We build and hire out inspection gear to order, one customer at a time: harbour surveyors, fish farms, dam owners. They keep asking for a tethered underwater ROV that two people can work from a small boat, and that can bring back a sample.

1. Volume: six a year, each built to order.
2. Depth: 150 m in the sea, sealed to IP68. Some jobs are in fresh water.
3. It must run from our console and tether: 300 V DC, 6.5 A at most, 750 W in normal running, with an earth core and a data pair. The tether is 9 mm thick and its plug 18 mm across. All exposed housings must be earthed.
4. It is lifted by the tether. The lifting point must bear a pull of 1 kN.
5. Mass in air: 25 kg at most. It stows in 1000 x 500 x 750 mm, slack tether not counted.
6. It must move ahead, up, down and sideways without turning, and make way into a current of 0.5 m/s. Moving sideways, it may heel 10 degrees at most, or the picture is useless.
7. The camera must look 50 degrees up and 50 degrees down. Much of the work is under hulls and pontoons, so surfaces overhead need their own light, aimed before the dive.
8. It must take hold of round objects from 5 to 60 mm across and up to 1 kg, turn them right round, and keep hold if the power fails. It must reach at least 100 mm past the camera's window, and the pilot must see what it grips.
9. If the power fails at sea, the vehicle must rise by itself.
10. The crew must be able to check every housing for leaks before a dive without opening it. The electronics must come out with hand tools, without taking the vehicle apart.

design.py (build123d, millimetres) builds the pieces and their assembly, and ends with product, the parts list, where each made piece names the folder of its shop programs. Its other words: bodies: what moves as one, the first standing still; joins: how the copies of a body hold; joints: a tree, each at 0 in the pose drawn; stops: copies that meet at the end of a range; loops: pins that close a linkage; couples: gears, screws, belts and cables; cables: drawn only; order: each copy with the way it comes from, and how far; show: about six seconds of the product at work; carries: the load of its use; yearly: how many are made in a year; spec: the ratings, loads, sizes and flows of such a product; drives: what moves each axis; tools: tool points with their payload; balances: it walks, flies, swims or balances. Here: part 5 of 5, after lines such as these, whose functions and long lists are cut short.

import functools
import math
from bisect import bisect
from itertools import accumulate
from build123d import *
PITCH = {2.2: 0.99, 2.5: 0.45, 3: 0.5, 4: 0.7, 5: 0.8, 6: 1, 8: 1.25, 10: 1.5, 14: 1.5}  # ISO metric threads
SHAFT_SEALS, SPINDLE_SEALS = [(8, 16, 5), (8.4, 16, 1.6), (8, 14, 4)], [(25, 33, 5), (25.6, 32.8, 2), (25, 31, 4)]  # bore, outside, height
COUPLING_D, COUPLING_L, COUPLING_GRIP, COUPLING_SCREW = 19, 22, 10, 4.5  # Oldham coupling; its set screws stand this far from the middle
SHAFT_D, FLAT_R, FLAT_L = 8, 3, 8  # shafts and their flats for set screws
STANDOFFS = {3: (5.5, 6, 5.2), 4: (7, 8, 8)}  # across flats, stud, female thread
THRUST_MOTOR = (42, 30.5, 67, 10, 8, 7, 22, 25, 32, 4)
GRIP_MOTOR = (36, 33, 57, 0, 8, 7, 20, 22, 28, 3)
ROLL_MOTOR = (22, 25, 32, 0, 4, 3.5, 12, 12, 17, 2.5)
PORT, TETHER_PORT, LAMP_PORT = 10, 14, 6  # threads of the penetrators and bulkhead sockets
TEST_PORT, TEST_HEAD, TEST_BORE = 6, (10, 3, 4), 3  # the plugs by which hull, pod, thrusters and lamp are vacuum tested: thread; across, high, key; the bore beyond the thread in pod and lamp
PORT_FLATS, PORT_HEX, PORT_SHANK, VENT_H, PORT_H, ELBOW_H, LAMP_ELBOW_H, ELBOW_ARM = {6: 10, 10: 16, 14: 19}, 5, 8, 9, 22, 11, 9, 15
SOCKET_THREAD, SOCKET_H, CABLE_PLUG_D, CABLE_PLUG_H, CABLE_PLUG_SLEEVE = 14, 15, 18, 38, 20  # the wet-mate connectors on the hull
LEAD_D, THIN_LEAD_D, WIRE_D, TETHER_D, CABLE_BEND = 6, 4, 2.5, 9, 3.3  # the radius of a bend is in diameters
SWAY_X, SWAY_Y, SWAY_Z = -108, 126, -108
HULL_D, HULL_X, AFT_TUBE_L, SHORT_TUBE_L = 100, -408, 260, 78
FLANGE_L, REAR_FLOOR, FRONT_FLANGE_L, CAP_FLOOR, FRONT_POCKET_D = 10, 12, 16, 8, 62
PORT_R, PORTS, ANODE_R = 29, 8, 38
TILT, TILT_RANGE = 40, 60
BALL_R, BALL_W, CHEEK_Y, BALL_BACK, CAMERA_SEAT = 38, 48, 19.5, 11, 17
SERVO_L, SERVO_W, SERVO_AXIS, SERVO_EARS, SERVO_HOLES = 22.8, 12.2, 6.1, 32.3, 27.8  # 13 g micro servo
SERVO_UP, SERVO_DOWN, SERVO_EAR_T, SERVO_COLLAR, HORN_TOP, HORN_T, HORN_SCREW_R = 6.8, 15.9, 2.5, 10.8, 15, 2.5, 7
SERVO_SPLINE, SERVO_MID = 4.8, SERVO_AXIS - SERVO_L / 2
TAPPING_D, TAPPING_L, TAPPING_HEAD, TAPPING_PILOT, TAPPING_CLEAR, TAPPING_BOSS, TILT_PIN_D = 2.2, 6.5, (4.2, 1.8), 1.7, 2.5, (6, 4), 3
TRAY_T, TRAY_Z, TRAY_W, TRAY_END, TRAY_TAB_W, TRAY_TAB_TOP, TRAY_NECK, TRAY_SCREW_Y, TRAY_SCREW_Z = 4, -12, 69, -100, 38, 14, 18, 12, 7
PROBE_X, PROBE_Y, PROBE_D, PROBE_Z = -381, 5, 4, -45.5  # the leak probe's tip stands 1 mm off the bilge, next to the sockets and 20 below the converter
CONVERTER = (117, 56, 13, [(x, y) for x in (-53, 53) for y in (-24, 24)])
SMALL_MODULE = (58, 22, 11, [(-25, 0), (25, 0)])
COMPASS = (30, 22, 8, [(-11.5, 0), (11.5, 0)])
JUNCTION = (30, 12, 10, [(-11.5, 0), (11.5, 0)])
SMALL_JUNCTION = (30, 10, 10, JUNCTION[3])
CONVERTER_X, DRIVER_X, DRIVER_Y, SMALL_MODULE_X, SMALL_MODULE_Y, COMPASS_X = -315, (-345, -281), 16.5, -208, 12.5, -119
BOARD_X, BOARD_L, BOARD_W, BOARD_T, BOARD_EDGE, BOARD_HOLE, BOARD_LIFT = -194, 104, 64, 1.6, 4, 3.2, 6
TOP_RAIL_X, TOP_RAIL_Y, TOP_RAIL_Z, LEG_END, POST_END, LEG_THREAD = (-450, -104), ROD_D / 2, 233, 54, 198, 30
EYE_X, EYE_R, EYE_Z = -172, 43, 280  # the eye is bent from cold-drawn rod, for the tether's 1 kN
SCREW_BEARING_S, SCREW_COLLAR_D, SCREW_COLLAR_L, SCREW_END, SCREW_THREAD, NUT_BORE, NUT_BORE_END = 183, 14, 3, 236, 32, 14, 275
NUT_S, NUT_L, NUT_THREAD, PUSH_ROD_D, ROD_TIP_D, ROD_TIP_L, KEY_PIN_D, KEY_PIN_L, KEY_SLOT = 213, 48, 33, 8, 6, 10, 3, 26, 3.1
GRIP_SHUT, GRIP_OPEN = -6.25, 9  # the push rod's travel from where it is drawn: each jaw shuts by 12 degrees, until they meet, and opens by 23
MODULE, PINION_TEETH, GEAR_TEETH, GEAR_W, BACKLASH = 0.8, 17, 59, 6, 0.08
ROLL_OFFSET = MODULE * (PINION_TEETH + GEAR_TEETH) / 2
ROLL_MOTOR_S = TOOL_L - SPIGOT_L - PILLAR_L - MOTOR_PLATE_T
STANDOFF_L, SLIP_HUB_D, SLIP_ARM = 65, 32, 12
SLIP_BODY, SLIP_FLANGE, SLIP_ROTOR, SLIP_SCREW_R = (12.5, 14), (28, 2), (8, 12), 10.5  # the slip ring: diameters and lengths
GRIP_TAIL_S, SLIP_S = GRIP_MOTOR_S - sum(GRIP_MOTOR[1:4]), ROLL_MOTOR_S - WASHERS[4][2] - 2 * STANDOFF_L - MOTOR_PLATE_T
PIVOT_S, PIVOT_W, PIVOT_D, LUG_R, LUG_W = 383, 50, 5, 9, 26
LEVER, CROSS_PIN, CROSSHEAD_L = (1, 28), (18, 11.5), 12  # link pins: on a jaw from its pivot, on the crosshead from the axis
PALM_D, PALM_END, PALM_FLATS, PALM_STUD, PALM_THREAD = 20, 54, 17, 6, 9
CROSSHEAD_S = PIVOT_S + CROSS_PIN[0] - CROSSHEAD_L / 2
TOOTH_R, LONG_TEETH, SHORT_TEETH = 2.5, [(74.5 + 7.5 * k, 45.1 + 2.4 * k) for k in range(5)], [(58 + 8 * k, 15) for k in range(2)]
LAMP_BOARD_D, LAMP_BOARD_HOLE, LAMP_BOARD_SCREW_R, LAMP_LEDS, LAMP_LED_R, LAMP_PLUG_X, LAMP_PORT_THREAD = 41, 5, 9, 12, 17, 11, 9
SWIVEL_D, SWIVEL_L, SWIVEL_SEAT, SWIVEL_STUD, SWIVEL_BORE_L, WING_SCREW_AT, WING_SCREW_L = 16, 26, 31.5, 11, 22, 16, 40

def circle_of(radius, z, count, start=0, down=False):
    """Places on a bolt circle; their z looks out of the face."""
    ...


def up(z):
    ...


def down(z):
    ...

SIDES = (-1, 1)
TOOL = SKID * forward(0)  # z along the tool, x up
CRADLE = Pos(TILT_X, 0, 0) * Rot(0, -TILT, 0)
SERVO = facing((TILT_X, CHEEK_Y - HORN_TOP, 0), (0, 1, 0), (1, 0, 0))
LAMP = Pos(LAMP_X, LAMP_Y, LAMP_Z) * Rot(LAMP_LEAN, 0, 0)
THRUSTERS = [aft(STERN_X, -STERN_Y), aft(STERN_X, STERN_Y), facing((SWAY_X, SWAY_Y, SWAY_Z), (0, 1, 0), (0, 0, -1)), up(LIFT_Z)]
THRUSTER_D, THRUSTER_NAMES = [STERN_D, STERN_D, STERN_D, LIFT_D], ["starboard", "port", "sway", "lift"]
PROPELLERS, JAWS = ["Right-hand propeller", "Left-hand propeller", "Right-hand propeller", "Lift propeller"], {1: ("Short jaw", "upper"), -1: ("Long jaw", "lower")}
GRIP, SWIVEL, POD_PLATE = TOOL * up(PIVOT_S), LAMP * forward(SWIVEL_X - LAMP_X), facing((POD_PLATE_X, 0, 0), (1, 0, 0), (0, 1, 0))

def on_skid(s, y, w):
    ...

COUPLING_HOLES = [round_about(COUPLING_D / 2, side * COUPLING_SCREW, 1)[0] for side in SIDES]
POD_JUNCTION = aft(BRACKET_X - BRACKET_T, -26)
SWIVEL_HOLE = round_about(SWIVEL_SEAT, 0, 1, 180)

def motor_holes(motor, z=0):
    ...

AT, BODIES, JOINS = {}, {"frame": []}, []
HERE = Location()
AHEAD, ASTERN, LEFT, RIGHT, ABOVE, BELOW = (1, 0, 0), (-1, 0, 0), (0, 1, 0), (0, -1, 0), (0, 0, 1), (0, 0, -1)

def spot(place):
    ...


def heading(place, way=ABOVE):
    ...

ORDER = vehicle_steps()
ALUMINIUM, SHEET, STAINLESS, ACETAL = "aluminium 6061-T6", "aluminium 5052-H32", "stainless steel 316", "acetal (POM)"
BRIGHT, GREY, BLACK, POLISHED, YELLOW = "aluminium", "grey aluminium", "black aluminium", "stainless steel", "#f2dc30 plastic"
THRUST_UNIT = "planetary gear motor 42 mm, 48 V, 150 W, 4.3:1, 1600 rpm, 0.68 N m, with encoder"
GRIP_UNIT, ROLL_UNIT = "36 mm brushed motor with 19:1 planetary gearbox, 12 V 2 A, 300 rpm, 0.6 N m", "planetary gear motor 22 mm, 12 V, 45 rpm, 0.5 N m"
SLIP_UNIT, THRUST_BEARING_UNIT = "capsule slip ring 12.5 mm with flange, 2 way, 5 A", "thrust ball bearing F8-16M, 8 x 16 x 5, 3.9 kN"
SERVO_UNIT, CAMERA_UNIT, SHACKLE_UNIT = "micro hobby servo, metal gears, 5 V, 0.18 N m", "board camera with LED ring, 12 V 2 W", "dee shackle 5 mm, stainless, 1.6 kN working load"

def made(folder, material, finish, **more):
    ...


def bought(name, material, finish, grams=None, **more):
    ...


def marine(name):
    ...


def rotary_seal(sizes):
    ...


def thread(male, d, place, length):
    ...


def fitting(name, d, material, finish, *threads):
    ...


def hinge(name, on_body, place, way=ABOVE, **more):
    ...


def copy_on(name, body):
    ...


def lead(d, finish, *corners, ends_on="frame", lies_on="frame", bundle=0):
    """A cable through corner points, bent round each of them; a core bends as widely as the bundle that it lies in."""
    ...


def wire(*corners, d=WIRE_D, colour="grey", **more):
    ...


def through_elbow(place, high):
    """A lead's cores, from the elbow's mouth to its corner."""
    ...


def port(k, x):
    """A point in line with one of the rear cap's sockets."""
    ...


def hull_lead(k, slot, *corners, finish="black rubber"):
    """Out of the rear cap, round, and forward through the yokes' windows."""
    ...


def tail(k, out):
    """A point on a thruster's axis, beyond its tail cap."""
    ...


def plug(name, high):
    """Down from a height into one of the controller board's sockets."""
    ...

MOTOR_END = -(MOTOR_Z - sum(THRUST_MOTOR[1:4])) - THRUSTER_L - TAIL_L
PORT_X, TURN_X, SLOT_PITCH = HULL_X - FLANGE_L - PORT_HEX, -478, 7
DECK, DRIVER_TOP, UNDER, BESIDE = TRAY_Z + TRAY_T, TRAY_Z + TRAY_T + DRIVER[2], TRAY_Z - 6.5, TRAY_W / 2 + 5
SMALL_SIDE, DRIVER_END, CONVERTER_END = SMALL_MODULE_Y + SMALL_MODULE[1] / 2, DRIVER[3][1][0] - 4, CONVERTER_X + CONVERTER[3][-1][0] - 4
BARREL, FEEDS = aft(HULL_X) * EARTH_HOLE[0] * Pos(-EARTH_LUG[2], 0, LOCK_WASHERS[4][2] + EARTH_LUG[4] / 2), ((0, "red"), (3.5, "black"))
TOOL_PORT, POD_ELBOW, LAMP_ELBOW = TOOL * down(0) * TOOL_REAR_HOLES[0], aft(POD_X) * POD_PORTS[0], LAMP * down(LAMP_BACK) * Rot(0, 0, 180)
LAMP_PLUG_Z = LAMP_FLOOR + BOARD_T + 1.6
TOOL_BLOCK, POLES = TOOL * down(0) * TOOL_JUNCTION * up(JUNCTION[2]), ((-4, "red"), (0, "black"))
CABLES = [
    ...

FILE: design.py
    *[hull_lead(k, (-1, 1), -108, tail(n, 48), tail(n, MOTOR_END), finish="grey rubber") for k, n in ((7, 0), (1, 1))],
    hull_lead(5, (-1, -1), -80, (-80, -84, 56), (-150, -92, 56), (-150, -96, -18), (SWAY_X, -124, -62), tail(2, 48), tail(2, MOTOR_END), finish="grey rubber"),
    hull_lead(3, (-1, -1), -24, (-24, 66, -98), (0, 0, -98), tail(3, MOTOR_END)),
    hull_lead(2, (1, -1), POD_ELBOW.position.X - ELBOW_H, POD_ELBOW * Pos(ELBOW_ARM, 0, ELBOW_H)),
    hull_lead(6, (1, -1), -5, (22, -112, -54), (-106, -112, -76), (-180, -66, -116), TOOL_PORT * up(48), TOOL_PORT * up(PORT_HEX), finish="grey rubber"),
    lead(THIN_LEAD_D, "grey rubber", port(4, PORT_X), port(4, TURN_X), (TURN_X, -52, -56), (20, -52, -56), (20, -38, -92), (84.5, -38, -92), (84.5, -7, -92),
         on_skid(223, -7, 65), on_skid(345, -7, 65), LAMP_ELBOW * Pos(ELBOW_ARM + 25, 0, LAMP_ELBOW_H), LAMP_ELBOW * Pos(ELBOW_ARM, 0, LAMP_ELBOW_H)),
    # In the hull: the tether's earth core, tether to converter and modem, the 48 V and 12 V rails, drivers to their leads, the bus, and the board's plugs
    wire((PORT_X, 0, PORT_R - 2.5), (BARREL.position.X + 12, 0, PORT_R - 2.5), BARREL * up(12), BARREL, colour="green"),
    wire((PORT_X, 2, PORT_R), (-379, 2, PORT_R), (-379, 31, PORT_R), (-379, BESIDE + 2, 0), (-379, BESIDE, UNDER), (-350, BESIDE, UNDER), (-350, CONVERTER[1] / 2, UNDER)),
    wire((PORT_X, -2, PORT_R), (-210, -2, PORT_R), (-210, 31, PORT_R), (-210, BESIDE + 2, 0), (-210, BESIDE, UNDER), (-210, SMALL_SIDE, UNDER)),
    *[wire((CONVERTER_END, side * 24, UNDER - k), (k - 251, side * 24, UNDER - k), (k - 251, side * 41, UNDER - k), (k - 251, side * 41, 16), (1.5 * k - 269, side * 22, 16), (1.5 * k - 269, side * 22, DRIVER_TOP), colour=colour)
      for side in SIDES for k, colour in FEEDS],
    *[wire((DRIVER_X[0] + DRIVER_END, side * (24 + k), 2), (DRIVER_X[1] - DRIVER_END, side * (24 + k), 2), colour=colour) for side in SIDES for k, colour in FEEDS],
    wire((CONVERTER_END, -SMALL_MODULE_Y, UNDER - 1), (SMALL_MODULE_X + SMALL_MODULE[3][0][0] + 4, -SMALL_MODULE_Y, UNDER - 1)),
    wire((-220, -SMALL_SIDE, UNDER), (-220, -BESIDE, UNDER), (-220, -BESIDE, 19), *plug("supply", 19)),
    wire((-190, SMALL_SIDE, UNDER), (-190, BESIDE + 3, UNDER + 2), (-190, BESIDE + 3, 14), *plug("modem", 18)),
    *[wire(port(k, PORT_X), port(k, DRIVER_X[0]), (*port(k, DRIVER_X[0])[:2], DRIVER_TOP)) for k in (1, 7)],
    *[wire(port(k, PORT_X), port(k, -385), (-385, side * BESIDE, -14), (-385, side * BESIDE, 16), (DRIVER_X[1], side * BESIDE, 16), (DRIVER_X[1], side * DRIVER_Y, 16), (DRIVER_X[1], side * DRIVER_Y, DRIVER_TOP)) for k, side in ((3, 1), (5, -1))],
    *[wire(port(k, PORT_X), port(k, -388), (-368, side * PORT_R, 23), (-262, side * PORT_R, 23), *plug(name, 23)) for k, side, name in ((2, 1, "pod"), (6, -1, "tool"))],
    wire(port(4, PORT_X), port(4, -242), (-242, -BESIDE, UNDER), (-242, -BESIDE, 14), *plug("lamp", 14)),
    wire(*plug("bus", 27)[::-1], (DRIVER_X[1] + 10, -8, 27), (DRIVER_X[1] + 10, -8, DRIVER_TOP)),
    *[wire((DRIVER_X[0] + DRIVER_END, side * DRIVER_Y, 2), (DRIVER_X[1] - DRIVER_END, side * DRIVER_Y, 2)) for side in SIDES],
    wire((DRIVER_X[0] + 10, -10, DRIVER_TOP), (DRIVER_X[0] + 10, -10, 16), (DRIVER_X[0] + 10, 10, 16), (DRIVER_X[0] + 10, 10, DRIVER_TOP)),
    wire(*plug("compass", 14)[::-1], (COMPASS_X, 0, 14), (COMPASS_X, 0, DECK + COMPASS[2])),
    wire((PROBE_X, -4.5, TRAY_Z - JUNCTION[2]), (PROBE_X, -4.5, -33), (-174, -4.5, -33), (-174, BESIDE, UNDER), (-174, BESIDE, 14), *plug("leak", 14)),
    wire((HULL_X - FLANGE_L + PORT_SHANK, 0, 0), (-394, 0, 0), (-372, 2, 23), (-180, 2, 23), *plug("depth", 23)),
    # In the pod, the tool and the lamp
    *[wire(*[up(k) * place for place in (*through_elbow(POD_ELBOW, ELBOW_H), POD_ELBOW * up(-28), POD_JUNCTION * up(32), POD_JUNCTION * up(JUNCTION[2]))], d=0.8, colour=colour, bundle=WIRE_D)
      for k, colour in ((-0.9, "black"), (0, "red"), (0.9, "grey"))],
    *[wire(POD_JUNCTION * Pos(k - 5, SMALL_JUNCTION[1] / 2, 7), (110, k - 5.5, k - 22), (132, k - 5.5, k - 22), (132, k - 5.5, 0), SERVO * Pos(SERVO_MID - SERVO_L / 2, 0, k - 10), d=1, colour=colour)
      for k, colour in ((-1.2, "black"), (0, "red"), (1.2, "orange"))],
    *[wire(POD_JUNCTION * Pos(k + 5, SMALL_JUNCTION[1] / 2, 7), (110, -4, k + 22), (127, -4, k + 22), (137, -12.4, k), CRADLE * Pos(0, -12.4, k), CRADLE * Pos(CAMERA_SEAT - BOARD_T, -12.4, k), d=0.8, colour=colour, ends_on="camera")
      for k, colour in ((-1.2, "black"), (0, "red"), (1.2, "yellow"))],
    *[wire(*[TOOL_PORT * Pos(i, j, z) for z in (PORT_HEX, -29 - i)], TOOL * Pos(-6 - i, 4 - j, 21 + i), TOOL_BLOCK * Pos(-i, 4 - j), d=1.8, colour=colour) for i in SIDES for j, colour in zip(SIDES, ("red", "black"))],
    *[wire(TOOL_BLOCK * Pos(5, y), TOOL * Pos(-1, y, SLIP_S - SLIP_BODY[1]), colour=colour) for y, colour in POLES],
    *[wire(*[TOOL * Pos(side * r, 0, s) for r, s in ((SLIP_ROTOR[0] / 2, 44), (12, 44), (12, GRIP_TAIL_S))], d=1.8, colour=colour, ends_on="wrist", lies_on="wrist") for side, (_, colour) in zip(SIDES, POLES)],
    *[wire(TOOL_BLOCK * Pos(-5, y), TOOL * Pos(-11, y, 20), TOOL * Pos(-ROLL_OFFSET, y, 38), TOOL * Pos(-ROLL_OFFSET, y, ROLL_MOTOR_S - sum(ROLL_MOTOR[1:4])), colour=colour) for y, colour in POLES],
    wire(*through_elbow(LAMP_ELBOW, LAMP_ELBOW_H), LAMP * up(0)),
    *[wire(LAMP * Pos(0, y, 0), LAMP * Pos(0, y, LAMP_PLUG_Z), LAMP * Pos(LAMP_PLUG_X - 4, y, LAMP_PLUG_Z), d=0.8, colour=colour) for y, colour in ((0.5, "red"), (-0.5, "black"))],
]

ROTORS = [f"{name} propeller" for name in THRUSTER_NAMES]
THRUST_SHAFTS = [copy_on("Thruster motor shaft", rotor) for rotor in ROTORS]
GEAR_RATIO = GEAR_TEETH / PINION_TEETH

product = {
    "name": "Tethered inspection ROV",
    "yearly": 6,
    "pieces": {
        "Thruster tube": made("thruster_tube", ALUMINIUM, BRIGHT),
        "Thruster shaft cap": made("thruster_shaft_cap", ALUMINIUM, BLACK),
        "Thruster tail cap": made("thruster_tail_cap", ALUMINIUM, BLACK),
        "Thruster spider": made("thruster_spider", SHEET, BLACK),
        "Lift tube": made("lift_tube", ALUMINIUM, BRIGHT),
        "Lift shaft cap": made("lift_shaft_cap", ALUMINIUM, BLACK),
        "Lift tail cap": made("lift_tail_cap", ALUMINIUM, BLACK),
        "Lift spider": made("lift_spider", SHEET, BLACK),
        "Thruster duct": made("thruster_duct", ALUMINIUM, GREY),
        "Lift duct": made("lift_duct", ALUMINIUM, GREY),
        "Guard bar": made("guard_bar", STAINLESS, POLISHED),
        "Motor mount": made("motor_mount", ALUMINIUM, BRIGHT),
        "Propeller shaft": made("propeller_shaft", STAINLESS, POLISHED),
        "Right-hand propeller": made("right_hand_propeller", "PA12", "black plastic"),
        "Left-hand propeller": made("left_hand_propeller", "PA12", "black plastic"),
        "Lift propeller": made("lift_propeller", "PA12", "black plastic"),
        "Aft tube": made("aft_tube", ALUMINIUM, BRIGHT),
        "Short tube": made("short_tube", ALUMINIUM, BRIGHT),
        "Rear cap": made("rear_cap", ALUMINIUM, BRIGHT),
        "Mid ring": made("mid_ring", ALUMINIUM, BRIGHT),
        "Front cap": made("front_cap", ALUMINIUM, BRIGHT),
        "Tray": made("tray", SHEET, "aluminium"),
        "Heat shoe": made("heat_shoe", ALUMINIUM, "aluminium"),
        "Controller board": made("controller_board", "FR4", "green plastic"),
        "Pod cap": made("pod_cap", ALUMINIUM, BRIGHT),
        "Port ring": made("port_ring", ALUMINIUM, BRIGHT, inside="black paint"),
        "Bezel": made("bezel", ACETAL, "black plastic"),
        "Camera bracket": made("camera_bracket", "PA12", "black plastic"),
        "Camera cradle": made("camera_cradle", "PA12", "black plastic"),
        "Keel": made("keel", STAINLESS, POLISHED),
        "Rib": made("rib", STAINLESS, POLISHED),
        "Pod plate": made("pod_plate", STAINLESS, POLISHED),
        "Pod pad": made("pod_pad", ACETAL, "black plastic"),
        "Bow hoop": made("bow_hoop", STAINLESS, POLISHED),
        "Collar": made("collar", STAINLESS, POLISHED),
        "Bow guard": made("bow_guard", STAINLESS, POLISHED),
        "Cross rod": made("cross_rod", STAINLESS, POLISHED),
        "Side hoop": made("side_hoop", STAINLESS, POLISHED),
        "Hoop bar": made("hoop_bar", STAINLESS, POLISHED),
        "Side rail": made("side_rail", STAINLESS, POLISHED),
        "Arch": made("arch", STAINLESS, POLISHED),
        "Tab": made("tab", STAINLESS, POLISHED),
        "Upper yoke": made("upper_yoke", ACETAL, "black plastic"),
        "Lower yoke": made("lower_yoke", ACETAL, "black plastic"),
        "Stay": made("stay", STAINLESS, POLISHED),
        "Sway saddle": made("sway_saddle", ACETAL, "black plastic"),
        "Sway strap": made("sway_strap", ACETAL, "black plastic"),
        "Hull saddle": made("hull_saddle", ACETAL, "black plastic"),
        "Foot": made("foot", ACETAL, "black plastic"),
        "Spine": made("spine", STAINLESS, POLISHED),
        "Mast": made("mast", STAINLESS, POLISHED),
        "Brace": made("brace", STAINLESS, POLISHED),
        "Float": made("float", "foam", "#f9c410 paint"),
        "Sleeve": made("sleeve", "phenolic laminate", "brown plastic"),
        "Lifting eye": made("lifting_eye", STAINLESS, POLISHED),
        "Disc": made("disc", STAINLESS, POLISHED),
        "Top rail": made("top_rail", STAINLESS, POLISHED),
        "Rear hanger": made("rear_hanger", STAINLESS, POLISHED),
        "Front hanger": made("front_hanger", STAINLESS, POLISHED),
        "Tie rod": made("tie_rod", STAINLESS, POLISHED),
        "Long tie rod": made("long_tie_rod", STAINLESS, POLISHED),
        "Lamp stalk": made("lamp_stalk", STAINLESS, POLISHED),
        "Runner": made("runner", STAINLESS, POLISHED),
        "Socket": made("socket", STAINLESS, POLISHED),
        "Strut": made("strut", STAINLESS, POLISHED),
        "Trim rod": made("trim_rod", STAINLESS, POLISHED),
        "Trim link": made("trim_link", STAINLESS, POLISHED),
        "Trim cap": made("trim_cap", ACETAL, "white plastic"),
        "Trim body": made("trim_body", ACETAL, "#b9b0a4 plastic"),
        "Trim core": made("trim_core", STAINLESS, POLISHED),
        "Ballast": made("ballast", STAINLESS, POLISHED),
        "Port tool float": made("port_tool_float", "foam", "black paint"),
        "Starboard tool float": made("starboard_tool_float", "foam", "black paint"),
        "Landing pad": made("landing_pad", "PVC", "white plastic"),
        "Bolt sleeve": made("bolt_sleeve", "phenolic laminate", "brown plastic"),
        "Tool tube": made("tool_tube", ALUMINIUM, BRIGHT),
        "Tool rear cap": made("tool_rear_cap", ALUMINIUM, BLACK),
        "Wrist housing": made("wrist_housing", ALUMINIUM, BLACK),
        "Back-up ring": made("back_up_ring", STAINLESS, POLISHED),
        "Retainer": made("retainer", SHEET, BLACK),
        "Spindle": made("spindle", ALUMINIUM, GREY),
        "Lead screw": made("lead_screw", STAINLESS, POLISHED, threads=[thread(True, 8, up(SCREW_END), SCREW_THREAD)]),
        "Lead nut": made("lead_nut", "phosphor bronze", "bronze", threads=[thread(False, 8, down(NUT_S), NUT_THREAD)]),
        "Push rod": made("push_rod", STAINLESS, POLISHED, threads=[thread(True, PALM_STUD, up(CROSSHEAD_S + CROSSHEAD_L + PALM_THREAD - 1), PALM_THREAD + 2)]),
        "Wrist gear": made("wrist_gear", "phosphor bronze", "bronze"),
        "Wrist pinion": made("wrist_pinion", STAINLESS, POLISHED),
        "Pillar": made("pillar", ALUMINIUM, "aluminium"),
        "Roll motor plate": made("roll_motor_plate", SHEET, "aluminium"),
        "Grip motor carrier": made("grip_motor_carrier", ALUMINIUM, "aluminium"),
        "Slip ring plate": made("slip_ring_plate", SHEET, "aluminium"),
        "Gripper head": made("gripper_head", ALUMINIUM, "#d5dcd8 aluminium"),
        "Long jaw": made("long_jaw", ACETAL, "white plastic"),
        "Short jaw": made("short_jaw", ACETAL, "grey plastic"),
        "Link": made("link", STAINLESS, POLISHED),
        "Link pin": made("link_pin", "phosphor bronze", "bronze"),
        "Pivot pin": made("pivot_pin", STAINLESS, POLISHED),
        "Crosshead": made("crosshead", STAINLESS, POLISHED),
        "Palm": made("palm", ALUMINIUM, BRIGHT, threads=[thread(False, PALM_STUD, down(CROSS_PIN[0] + CROSSHEAD_L / 2), PALM_THREAD + 1)]),
        "Lamp body": made("lamp_body", ALUMINIUM, BLACK, threads=[thread(False, 6, SWIVEL_HOLE[0], SWIVEL_STUD + 1)]),
        "Lamp bezel": made("lamp_bezel", ALUMINIUM, BLACK),
        "Lamp window": made("lamp_window", "acrylic", "clear"),
        "Lamp board": made("lamp_board", "FR4", "black plastic"),
        "Swivel": made("swivel", ALUMINIUM, BLACK, threads=[thread(True, 6, up(SWIVEL_L + SWIVEL_STUD), SWIVEL_STUD)]),
        "Thruster motor": bought(THRUST_UNIT, "steel", "grey zinc steel", 565, threads=[thread(False, THRUST_MOTOR[9], hole, 2 * THRUST_MOTOR[9]) for hole in motor_holes(THRUST_MOTOR)]),
        "Thruster motor shaft": bought(THRUST_UNIT, "steel C45", "steel", 15),
        "Grip motor": bought(GRIP_UNIT, "steel", "grey zinc steel", 367, threads=[thread(False, GRIP_MOTOR[9], hole, 2 * GRIP_MOTOR[9]) for hole in motor_holes(GRIP_MOTOR)]),
        "Grip motor shaft": bought(GRIP_UNIT, "steel C45", "steel", 11),
        "Roll motor": bought(ROLL_UNIT, "steel", "grey zinc steel", 83, threads=[thread(False, ROLL_MOTOR[9], hole, 2 * ROLL_MOTOR[9]) for hole in motor_holes(ROLL_MOTOR)]),
        "Roll motor shaft": bought(ROLL_UNIT, "steel C45", "steel", 2),
        "Coupling": bought("Oldham coupling 19 x 22, 8 mm bores, 1.7 N m", ALUMINIUM, "aluminium", 12, threads=[thread(False, 4, hole, (COUPLING_D - SHAFT_D) / 2) for hole in COUPLING_HOLES]),
        "Slip ring": bought(SLIP_UNIT, "ABS", "black plastic", 6),
        "Slip ring rotor": bought(SLIP_UNIT, "ABS", "black plastic", 2),
        "Drive sleeve": bought("silicone sleeve 7.6 x 11 x 11", "rubber silicone", "white rubber"),
        "Servo": bought(SERVO_UNIT, "ABS", "black plastic", 12),
        "Servo horn": bought(SERVO_UNIT, "PA6", "black plastic", 1, threads=[{**thread(False, TAPPING_D, hole, HORN_T), "pitch": -PITCH[TAPPING_D]} for hole in circle_of(HORN_SCREW_R, HORN_TOP, 2)]),
        "Camera": bought(CAMERA_UNIT, "ABS", "black plastic", 28),
        "Camera LEDs": bought(CAMERA_UNIT, "PC", "white plastic", 2),
        "Dome": bought("cast acrylic dome port 90 mm, 300 m", "acrylic", "clear"),
        "Main converter": bought("isolated DC-DC converter module 300 V to 48 V, 1750 W, with fuse", "PBT-GF30", "black plastic", 190),
        "Thruster driver": bought("brushed motor driver module 48 V 8 A with encoder input and RS-485", "PBT-GF30", "black plastic", 32),
        "Auxiliary converter": bought("DC-DC converter module 48 V to 12 V, 150 W", "PBT-GF30", "black plastic", 30),
        "Tether modem": bought("twisted-pair video and serial modem module 12 V 2 W", "PBT-GF30", "blue plastic", 18),
        "Compass": bought("compass and rate gyro module 5 V, I2C", "PBT-GF30", "blue plastic", 6),
        "Leak probe": bought("leak probe module 5 V, with its tip on a stalk", "PBT-GF30", "blue plastic", 3),
        "Gap pad": bought("self-adhesive thermal gap pad 1.5 mm with a slip film, 3 W/mK", "rubber silicone", "grey rubber"),
        "Pod connector": bought("keyed connector block, 6 way, 3 A", "PBT-GF30", "green plastic", 4),
        "Tool connector": bought("keyed connector block, 4 way, 8 A", "PBT-GF30", "green plastic", 5),
        "Penetrator": fitting("potted cable penetrator M10 with face seal, for 6 mm cable", PORT, ALUMINIUM, "aluminium"),
        "Bulkhead socket": fitting("wet-mate bulkhead socket M10 with face seal, 6 way, 10 A, in seven different keyings", PORT, ALUMINIUM, "aluminium", thread(True, SOCKET_THREAD, up(SOCKET_H), SOCKET_H - PORT_HEX)),
        "Cable plug": bought("wet-mate cable plug with locking sleeve, 6 way, 10 A, in seven different keyings, marked", ACETAL, "black plastic", threads=[thread(False, SOCKET_THREAD, up(SOCKET_H), SOCKET_H - PORT_HEX - 2)]),
        "Tether socket": fitting("wet-mate bulkhead socket M14 x 1.5 with face seal, 5 way, 600 V", TETHER_PORT, ALUMINIUM, "aluminium", thread(True, SOCKET_THREAD, up(SOCKET_H), SOCKET_H - PORT_HEX)),
        "Tether plug": bought("wet-mate cable plug with locking sleeve, 5 way, 600 V", ACETAL, "black plastic", threads=[thread(False, SOCKET_THREAD, up(SOCKET_H), SOCKET_H - PORT_HEX - 2)]),
        "Elbow penetrator": fitting("potted elbow penetrator M10 with face seal, for 6 mm cable", PORT, ALUMINIUM, BLACK),
        "Lamp penetrator": fitting("potted elbow penetrator M6 with face seal, for 4 mm cable", LAMP_PORT, ALUMINIUM, BLACK),
        "Vent plug": fitting("vacuum test plug M10 with face seal", PORT, ALUMINIUM, BLACK),
        "Test plug": fitting("vacuum test plug M6 with face seal", TEST_PORT, ALUMINIUM, BLACK),
        "Depth sensor": fitting("depth sensor 30 bar, 5 V, I2C, M10 with face seal", PORT, ALUMINIUM, "red paint"),
        "Cable bush": bought("slit rubber grommet for a 19 mm hole", "rubber CR", "black rubber"),
        "Earth lug": bought("ring terminal M4, upright barrel, 1.5 mm2", "copper", "tin copper"),
        "Lock washer": marine("serrated lock washer DIN 6798 M4"),
        "Lock washer M3": marine("serrated lock washer DIN 6798 M3"),
        "Insulator M4": bought("nylon shoulder washer M4", "PA6", "black plastic"),
        "Insulator M6": bought("nylon shoulder washer M6", "PA6", "black plastic"),
        "Anode": bought("zinc button anode 22 x 6", "zinc", "zinc"),
        "Termination": bought("moulded tether termination sleeve for 9 mm cable", "TPU", "#d8d2a0 plastic"),
        "Boot": bought("bend relief boot for 9 mm cable", "rubber CR", "black rubber"),
        "Shackle": bought(SHACKLE_UNIT, STAINLESS, POLISHED),
        "Shackle pin": bought(SHACKLE_UNIT, STAINLESS, POLISHED),
        "Tether eye": bought("aramid-cored tether 9 mm, its moulded eye, 7 kN", "TPU", YELLOW),  # a bight of the one tether, which runs on unbroken at both ends
        "Seizing": bought("adhesive-lined heat-shrink sleeve 24 mm", "PVC", "white plastic"),
        "Bearing 608 inner ring": {"bought": "BEARING 608"},
        "Bearing 608 outer ring": {"bought": "BEARING 608"},
        "Bearing 688 inner ring": {"bought": "BEARING 688"},
        "Bearing 688 outer ring": {"bought": "BEARING 688"},
        "Bearing 6805 inner ring": {"bought": "BEARING 6805"},
        "Bearing 6805 outer ring": {"bought": "BEARING 6805"},
        "Thrust bearing shaft washer": bought(THRUST_BEARING_UNIT, "bearing steel 100Cr6", "steel"),
        "Thrust bearing housing washer": bought(THRUST_BEARING_UNIT, "bearing steel 100Cr6", "steel"),
        "Shim ring": bought("shim ring DIN 988 12 x 16 x 1", "spring steel", "steel"),
        "Circlip 16": bought("bore circlip DIN 472 16 x 1, groove 16.8 x 1.1", "spring steel", "blackened steel", flexible=True),
        "Circlip 22": bought("bore circlip DIN 472 22 x 1, groove 23 x 1.1", "spring steel", "blackened steel", flexible=True),
        "Circlip 37": bought("bore circlip DIN 472 37 x 1.5, groove 39 x 1.6", "spring steel", "blackened steel", flexible=True),
        "Shaft seal": rotary_seal(SHAFT_SEALS[0]),
        "Inner shaft seal": rotary_seal(SHAFT_SEALS[2]),
        "Spindle seal": rotary_seal(SPINDLE_SEALS[0]),
        "Inner spindle seal": rotary_seal(SPINDLE_SEALS[2]),
        "Outer rod seal": bought("U-cup seal 8 x 16 x 5, NBR", "rubber NBR", "black rubber"),
        "Rod seal": bought("U-cup seal 8 x 14 x 4, NBR", "rubber NBR", "black rubber"),
        "O-ring 46x2.5": bought("ORING 46x2.5", "rubber NBR", "black rubber"),
        "O-ring 52x2.5": bought("ORING 52x2.5", "rubber NBR", "black rubber"),
        "O-ring 62x2.5": bought("ORING 62x2.5", "rubber NBR", "black rubber"),
        "O-ring 82x2.5": bought("ORING 82x2.5", "rubber NBR", "black rubber"),
        "O-ring 87x2.5": bought("ORING 87x2.5", "rubber NBR", "black rubber"),
        "O-ring 91x2.5": bought("ORING 91x2.5", "rubber NBR", "black rubber"),
        "O-ring 70x5": bought("ORING 70x5", "rubber NBR", "black rubber"),
        "Cap screw M2.5x6": marine("ISO4762 M2.5x6"),
        "Cap screw M3x10": marine("ISO4762 M3x10"),
        "Cap screw M4x6": marine("ISO4762 M4x6"),
        "Cap screw M4x8": marine("ISO4762 M4x8"),
        "Cap screw M4x10": marine("ISO4762 M4x10"),
        "Cap screw M4x14": marine("ISO4762 M4x14"),
        "Cap screw M4x40": marine("ISO4762 M4x40"),
        "Cap screw M5x25": marine("ISO4762 M5x25"),
        "Cap screw M5x30": marine("ISO4762 M5x30"),
        "Cap screw M5x40": marine("ISO4762 M5x40"),
        "Cap screw M5x100": marine("ISO4762 M5x100"),
        "Cap screw M6x30": marine("ISO4762 M6x30"),
        "Button screw M3x6": marine("ISO7380 M3x6"),
        "Button screw M3x8": marine("ISO7380 M3x8"),
        "Button screw M3x20": marine("ISO7380 M3x20"),
        "Button screw M5x12": marine("ISO7380 M5x12"),
        "Button screw M5x16": marine("ISO7380 M5x16"),
        "Button screw M6x16": marine("ISO7380 M6x16"),
        "Set screw M3x4": marine("ISO4026 M3x4"),
        "Set screw M4x6": marine("ISO4026 M4x6"),
        "Set screw M4x16": marine("ISO4026 M4x16"),
        "Tapping screw 2.2x6.5": marine("TAPPING 2.2x6.5"),
        "Tapping screw 2.2x9.5": marine("TAPPING 2.2x9.5"),
        "Locknut M5": marine("ISO7040 M5"),
        "Locknut M6": marine("ISO7040 M6"),
        "Locknut M8": marine("ISO7040 M8"),
        "Nut M5": marine("ISO4032 M5"),
        "Nut M8": marine("ISO4032 M8"),
        "Washer M4": marine("ISO7089 M4"),
        "Washer M5": marine("ISO7089 M5"),
        "Washer M6": marine("ISO7089 M6"),
        "Washer M8": marine("ISO7089 M8"),
        "Large washer": marine("large washer ISO7093 M5, 15 x 1"),
        "Dowel 2x16": marine("ISO2338 2x16"),
        "Dowel 3x10": marine("ISO2338 3x10"),
        "Dowel 3x16": marine("ISO2338 3x16"),
        "Dowel 3x26": marine("ISO2338 3x26"),
        "Dowel 4x18": marine("ISO2338 4x18"),
        "E-clip 3.2": bought("DIN6799 3.2", "stainless spring steel 301", POLISHED, flexible=True),
        "E-clip 4": bought("DIN6799 4", "stainless spring steel 301", POLISHED, flexible=True),
        "Wing screw": bought("wing screw M5 x 40, DIN 316, stainless", STAINLESS, POLISHED, threads=[thread(True, 5, HERE, WING_SCREW_L)]),
        "Standoff M3x6": bought("male-female hexagon standoff M3 x 6 + 6, 5.5 across flats, brass", "brass", "brass", threads=[thread(True, 3, up(-1.5 * PITCH[3]), 6 - 1.5 * PITCH[3]), thread(False, 3, up(6), STANDOFFS[3][2])]),
        "Standoff M4x65": bought("male-female hexagon standoff M4 x 65 + 8, 7 across flats, aluminium", ALUMINIUM, "aluminium", threads=[thread(True, 4, up(-1.5 * PITCH[4]), 8 - 1.5 * PITCH[4]), thread(False, 4, up(STANDOFF_L), STANDOFFS[4][2])]),
    },
    "bodies": BODIES,
    "joins": JOINS,
    "joints": [
        *[hinge(rotor, "frame", place) for rotor, place in zip(ROTORS, THRUSTERS)],
        hinge("camera", "frame", CRADLE, RIGHT, range=[-TILT_RANGE - TILT, TILT_RANGE - TILT]),
        hinge("shackle", "frame", Pos(EYE_X, -TOP_RAIL_Y, EYE_Z), AHEAD, slack=True, holds_by="load"),  # a shackle swings every way and slides along the eye
        hinge("wrist", "frame", TOOL),
        hinge("pinion", "frame", TOOL * Pos(-ROLL_OFFSET, 0)),
        {"name": "grip", "type": "slide", "on": "wrist", "moves": "grip", "at": spot(GRIP), "axis": heading(TOOL), "range": [GRIP_SHUT, GRIP_OPEN]},
        hinge("lead screw", "wrist", TOOL),
        *[hinge(f"{name} jaw", "wrist", GRIP * Pos(side * PIVOT_W, 0), LEFT) for side, (_, name) in JAWS.items()],
        *[hinge(f"{name} link", "grip", GRIP * Pos(side * CROSS_PIN[1], 0, CROSS_PIN[0]), LEFT) for side, (_, name) in JAWS.items()],
    ],
    "stops": [{"joint": "grip", "at": GRIP_SHUT, "between": ["Short jaw-1", "Long jaw-1"]}, {"joint": "grip", "at": GRIP_OPEN, "between": ["Dowel 3x26-1", "Spindle-1"]}],
    "loops": [{"between": [f"{name} link", f"{name} jaw"], "at": spot(GRIP * Pos(side * (PIVOT_W - LEVER[1]), 0, LEVER[0])), "axis": heading(GRIP, LEFT)} for side, (_, name) in JAWS.items()],
    "couples": [
        {"follows": "pinion", "drive": "wrist", "ratio": -GEAR_RATIO, "between": ["Wrist pinion-1", "Wrist gear-1"]},
        {"follows": "lead screw", "drive": "grip", "ratio": -360 / PITCH[8], "between": ["Lead screw-1", "Lead nut-1"]},
    ],
    "drives": [
        *[{"joint": rotor, "by": [shaft.replace(" shaft", ""), shaft], "rated": 0.68, "peak": 1.6, "speed": 9600} for rotor, shaft in zip(ROTORS, THRUST_SHAFTS)],
        {"joint": "camera", "by": ["Servo-1", "Servo horn-1"], "rated": 0.06, "peak": 0.18, "speed": 40},
        {"joint": "wrist", "by": ["Roll motor-1", "Roll motor shaft-1"], "rated": 1.5, "peak": 2.4, "speed": 77},
        {"joint": "grip", "by": ["Grip motor-1", "Grip motor shaft-1"], "rated": 700, "peak": 1000, "speed": 6},
    ],
    "tools": [{"on": "Long jaw-1", "at": spot(GRIP * up(LONG_TEETH[0][0])), "payload_kg": 1}],
    "balances": True,
    "carries": [{"on": ["Lifting eye-1"], "newtons": 1000, "way": [0, 0, 1]}],
    "cables": CABLES,
    "order": ORDER,
    "show": [
        {"light": True, "seconds": 0.3},
        {"move": {ROTORS[0]: 720, ROTORS[1]: -720, ROTORS[2]: 360, ROTORS[3]: 540, "camera": -TILT - 35, "grip": GRIP_OPEN}, "seconds": 1.8},
        {"move": {ROTORS[0]: 1260, ROTORS[1]: -1260, ROTORS[2]: 720, ROTORS[3]: 900, "wrist": 90}, "seconds": 1.2},
        {"move": {ROTORS[3]: 1260, "grip": GRIP_SHUT}, "seconds": 1.2},
        {"move": {ROTORS[0]: 720, ROTORS[1]: -720, ROTORS[3]: 2160, "wrist": 0, "camera": 0}, "seconds": 1.5},
    ],
    "spec": {"grams": 22000, "volts": 300, "watts": 750, "ip": 68},
}
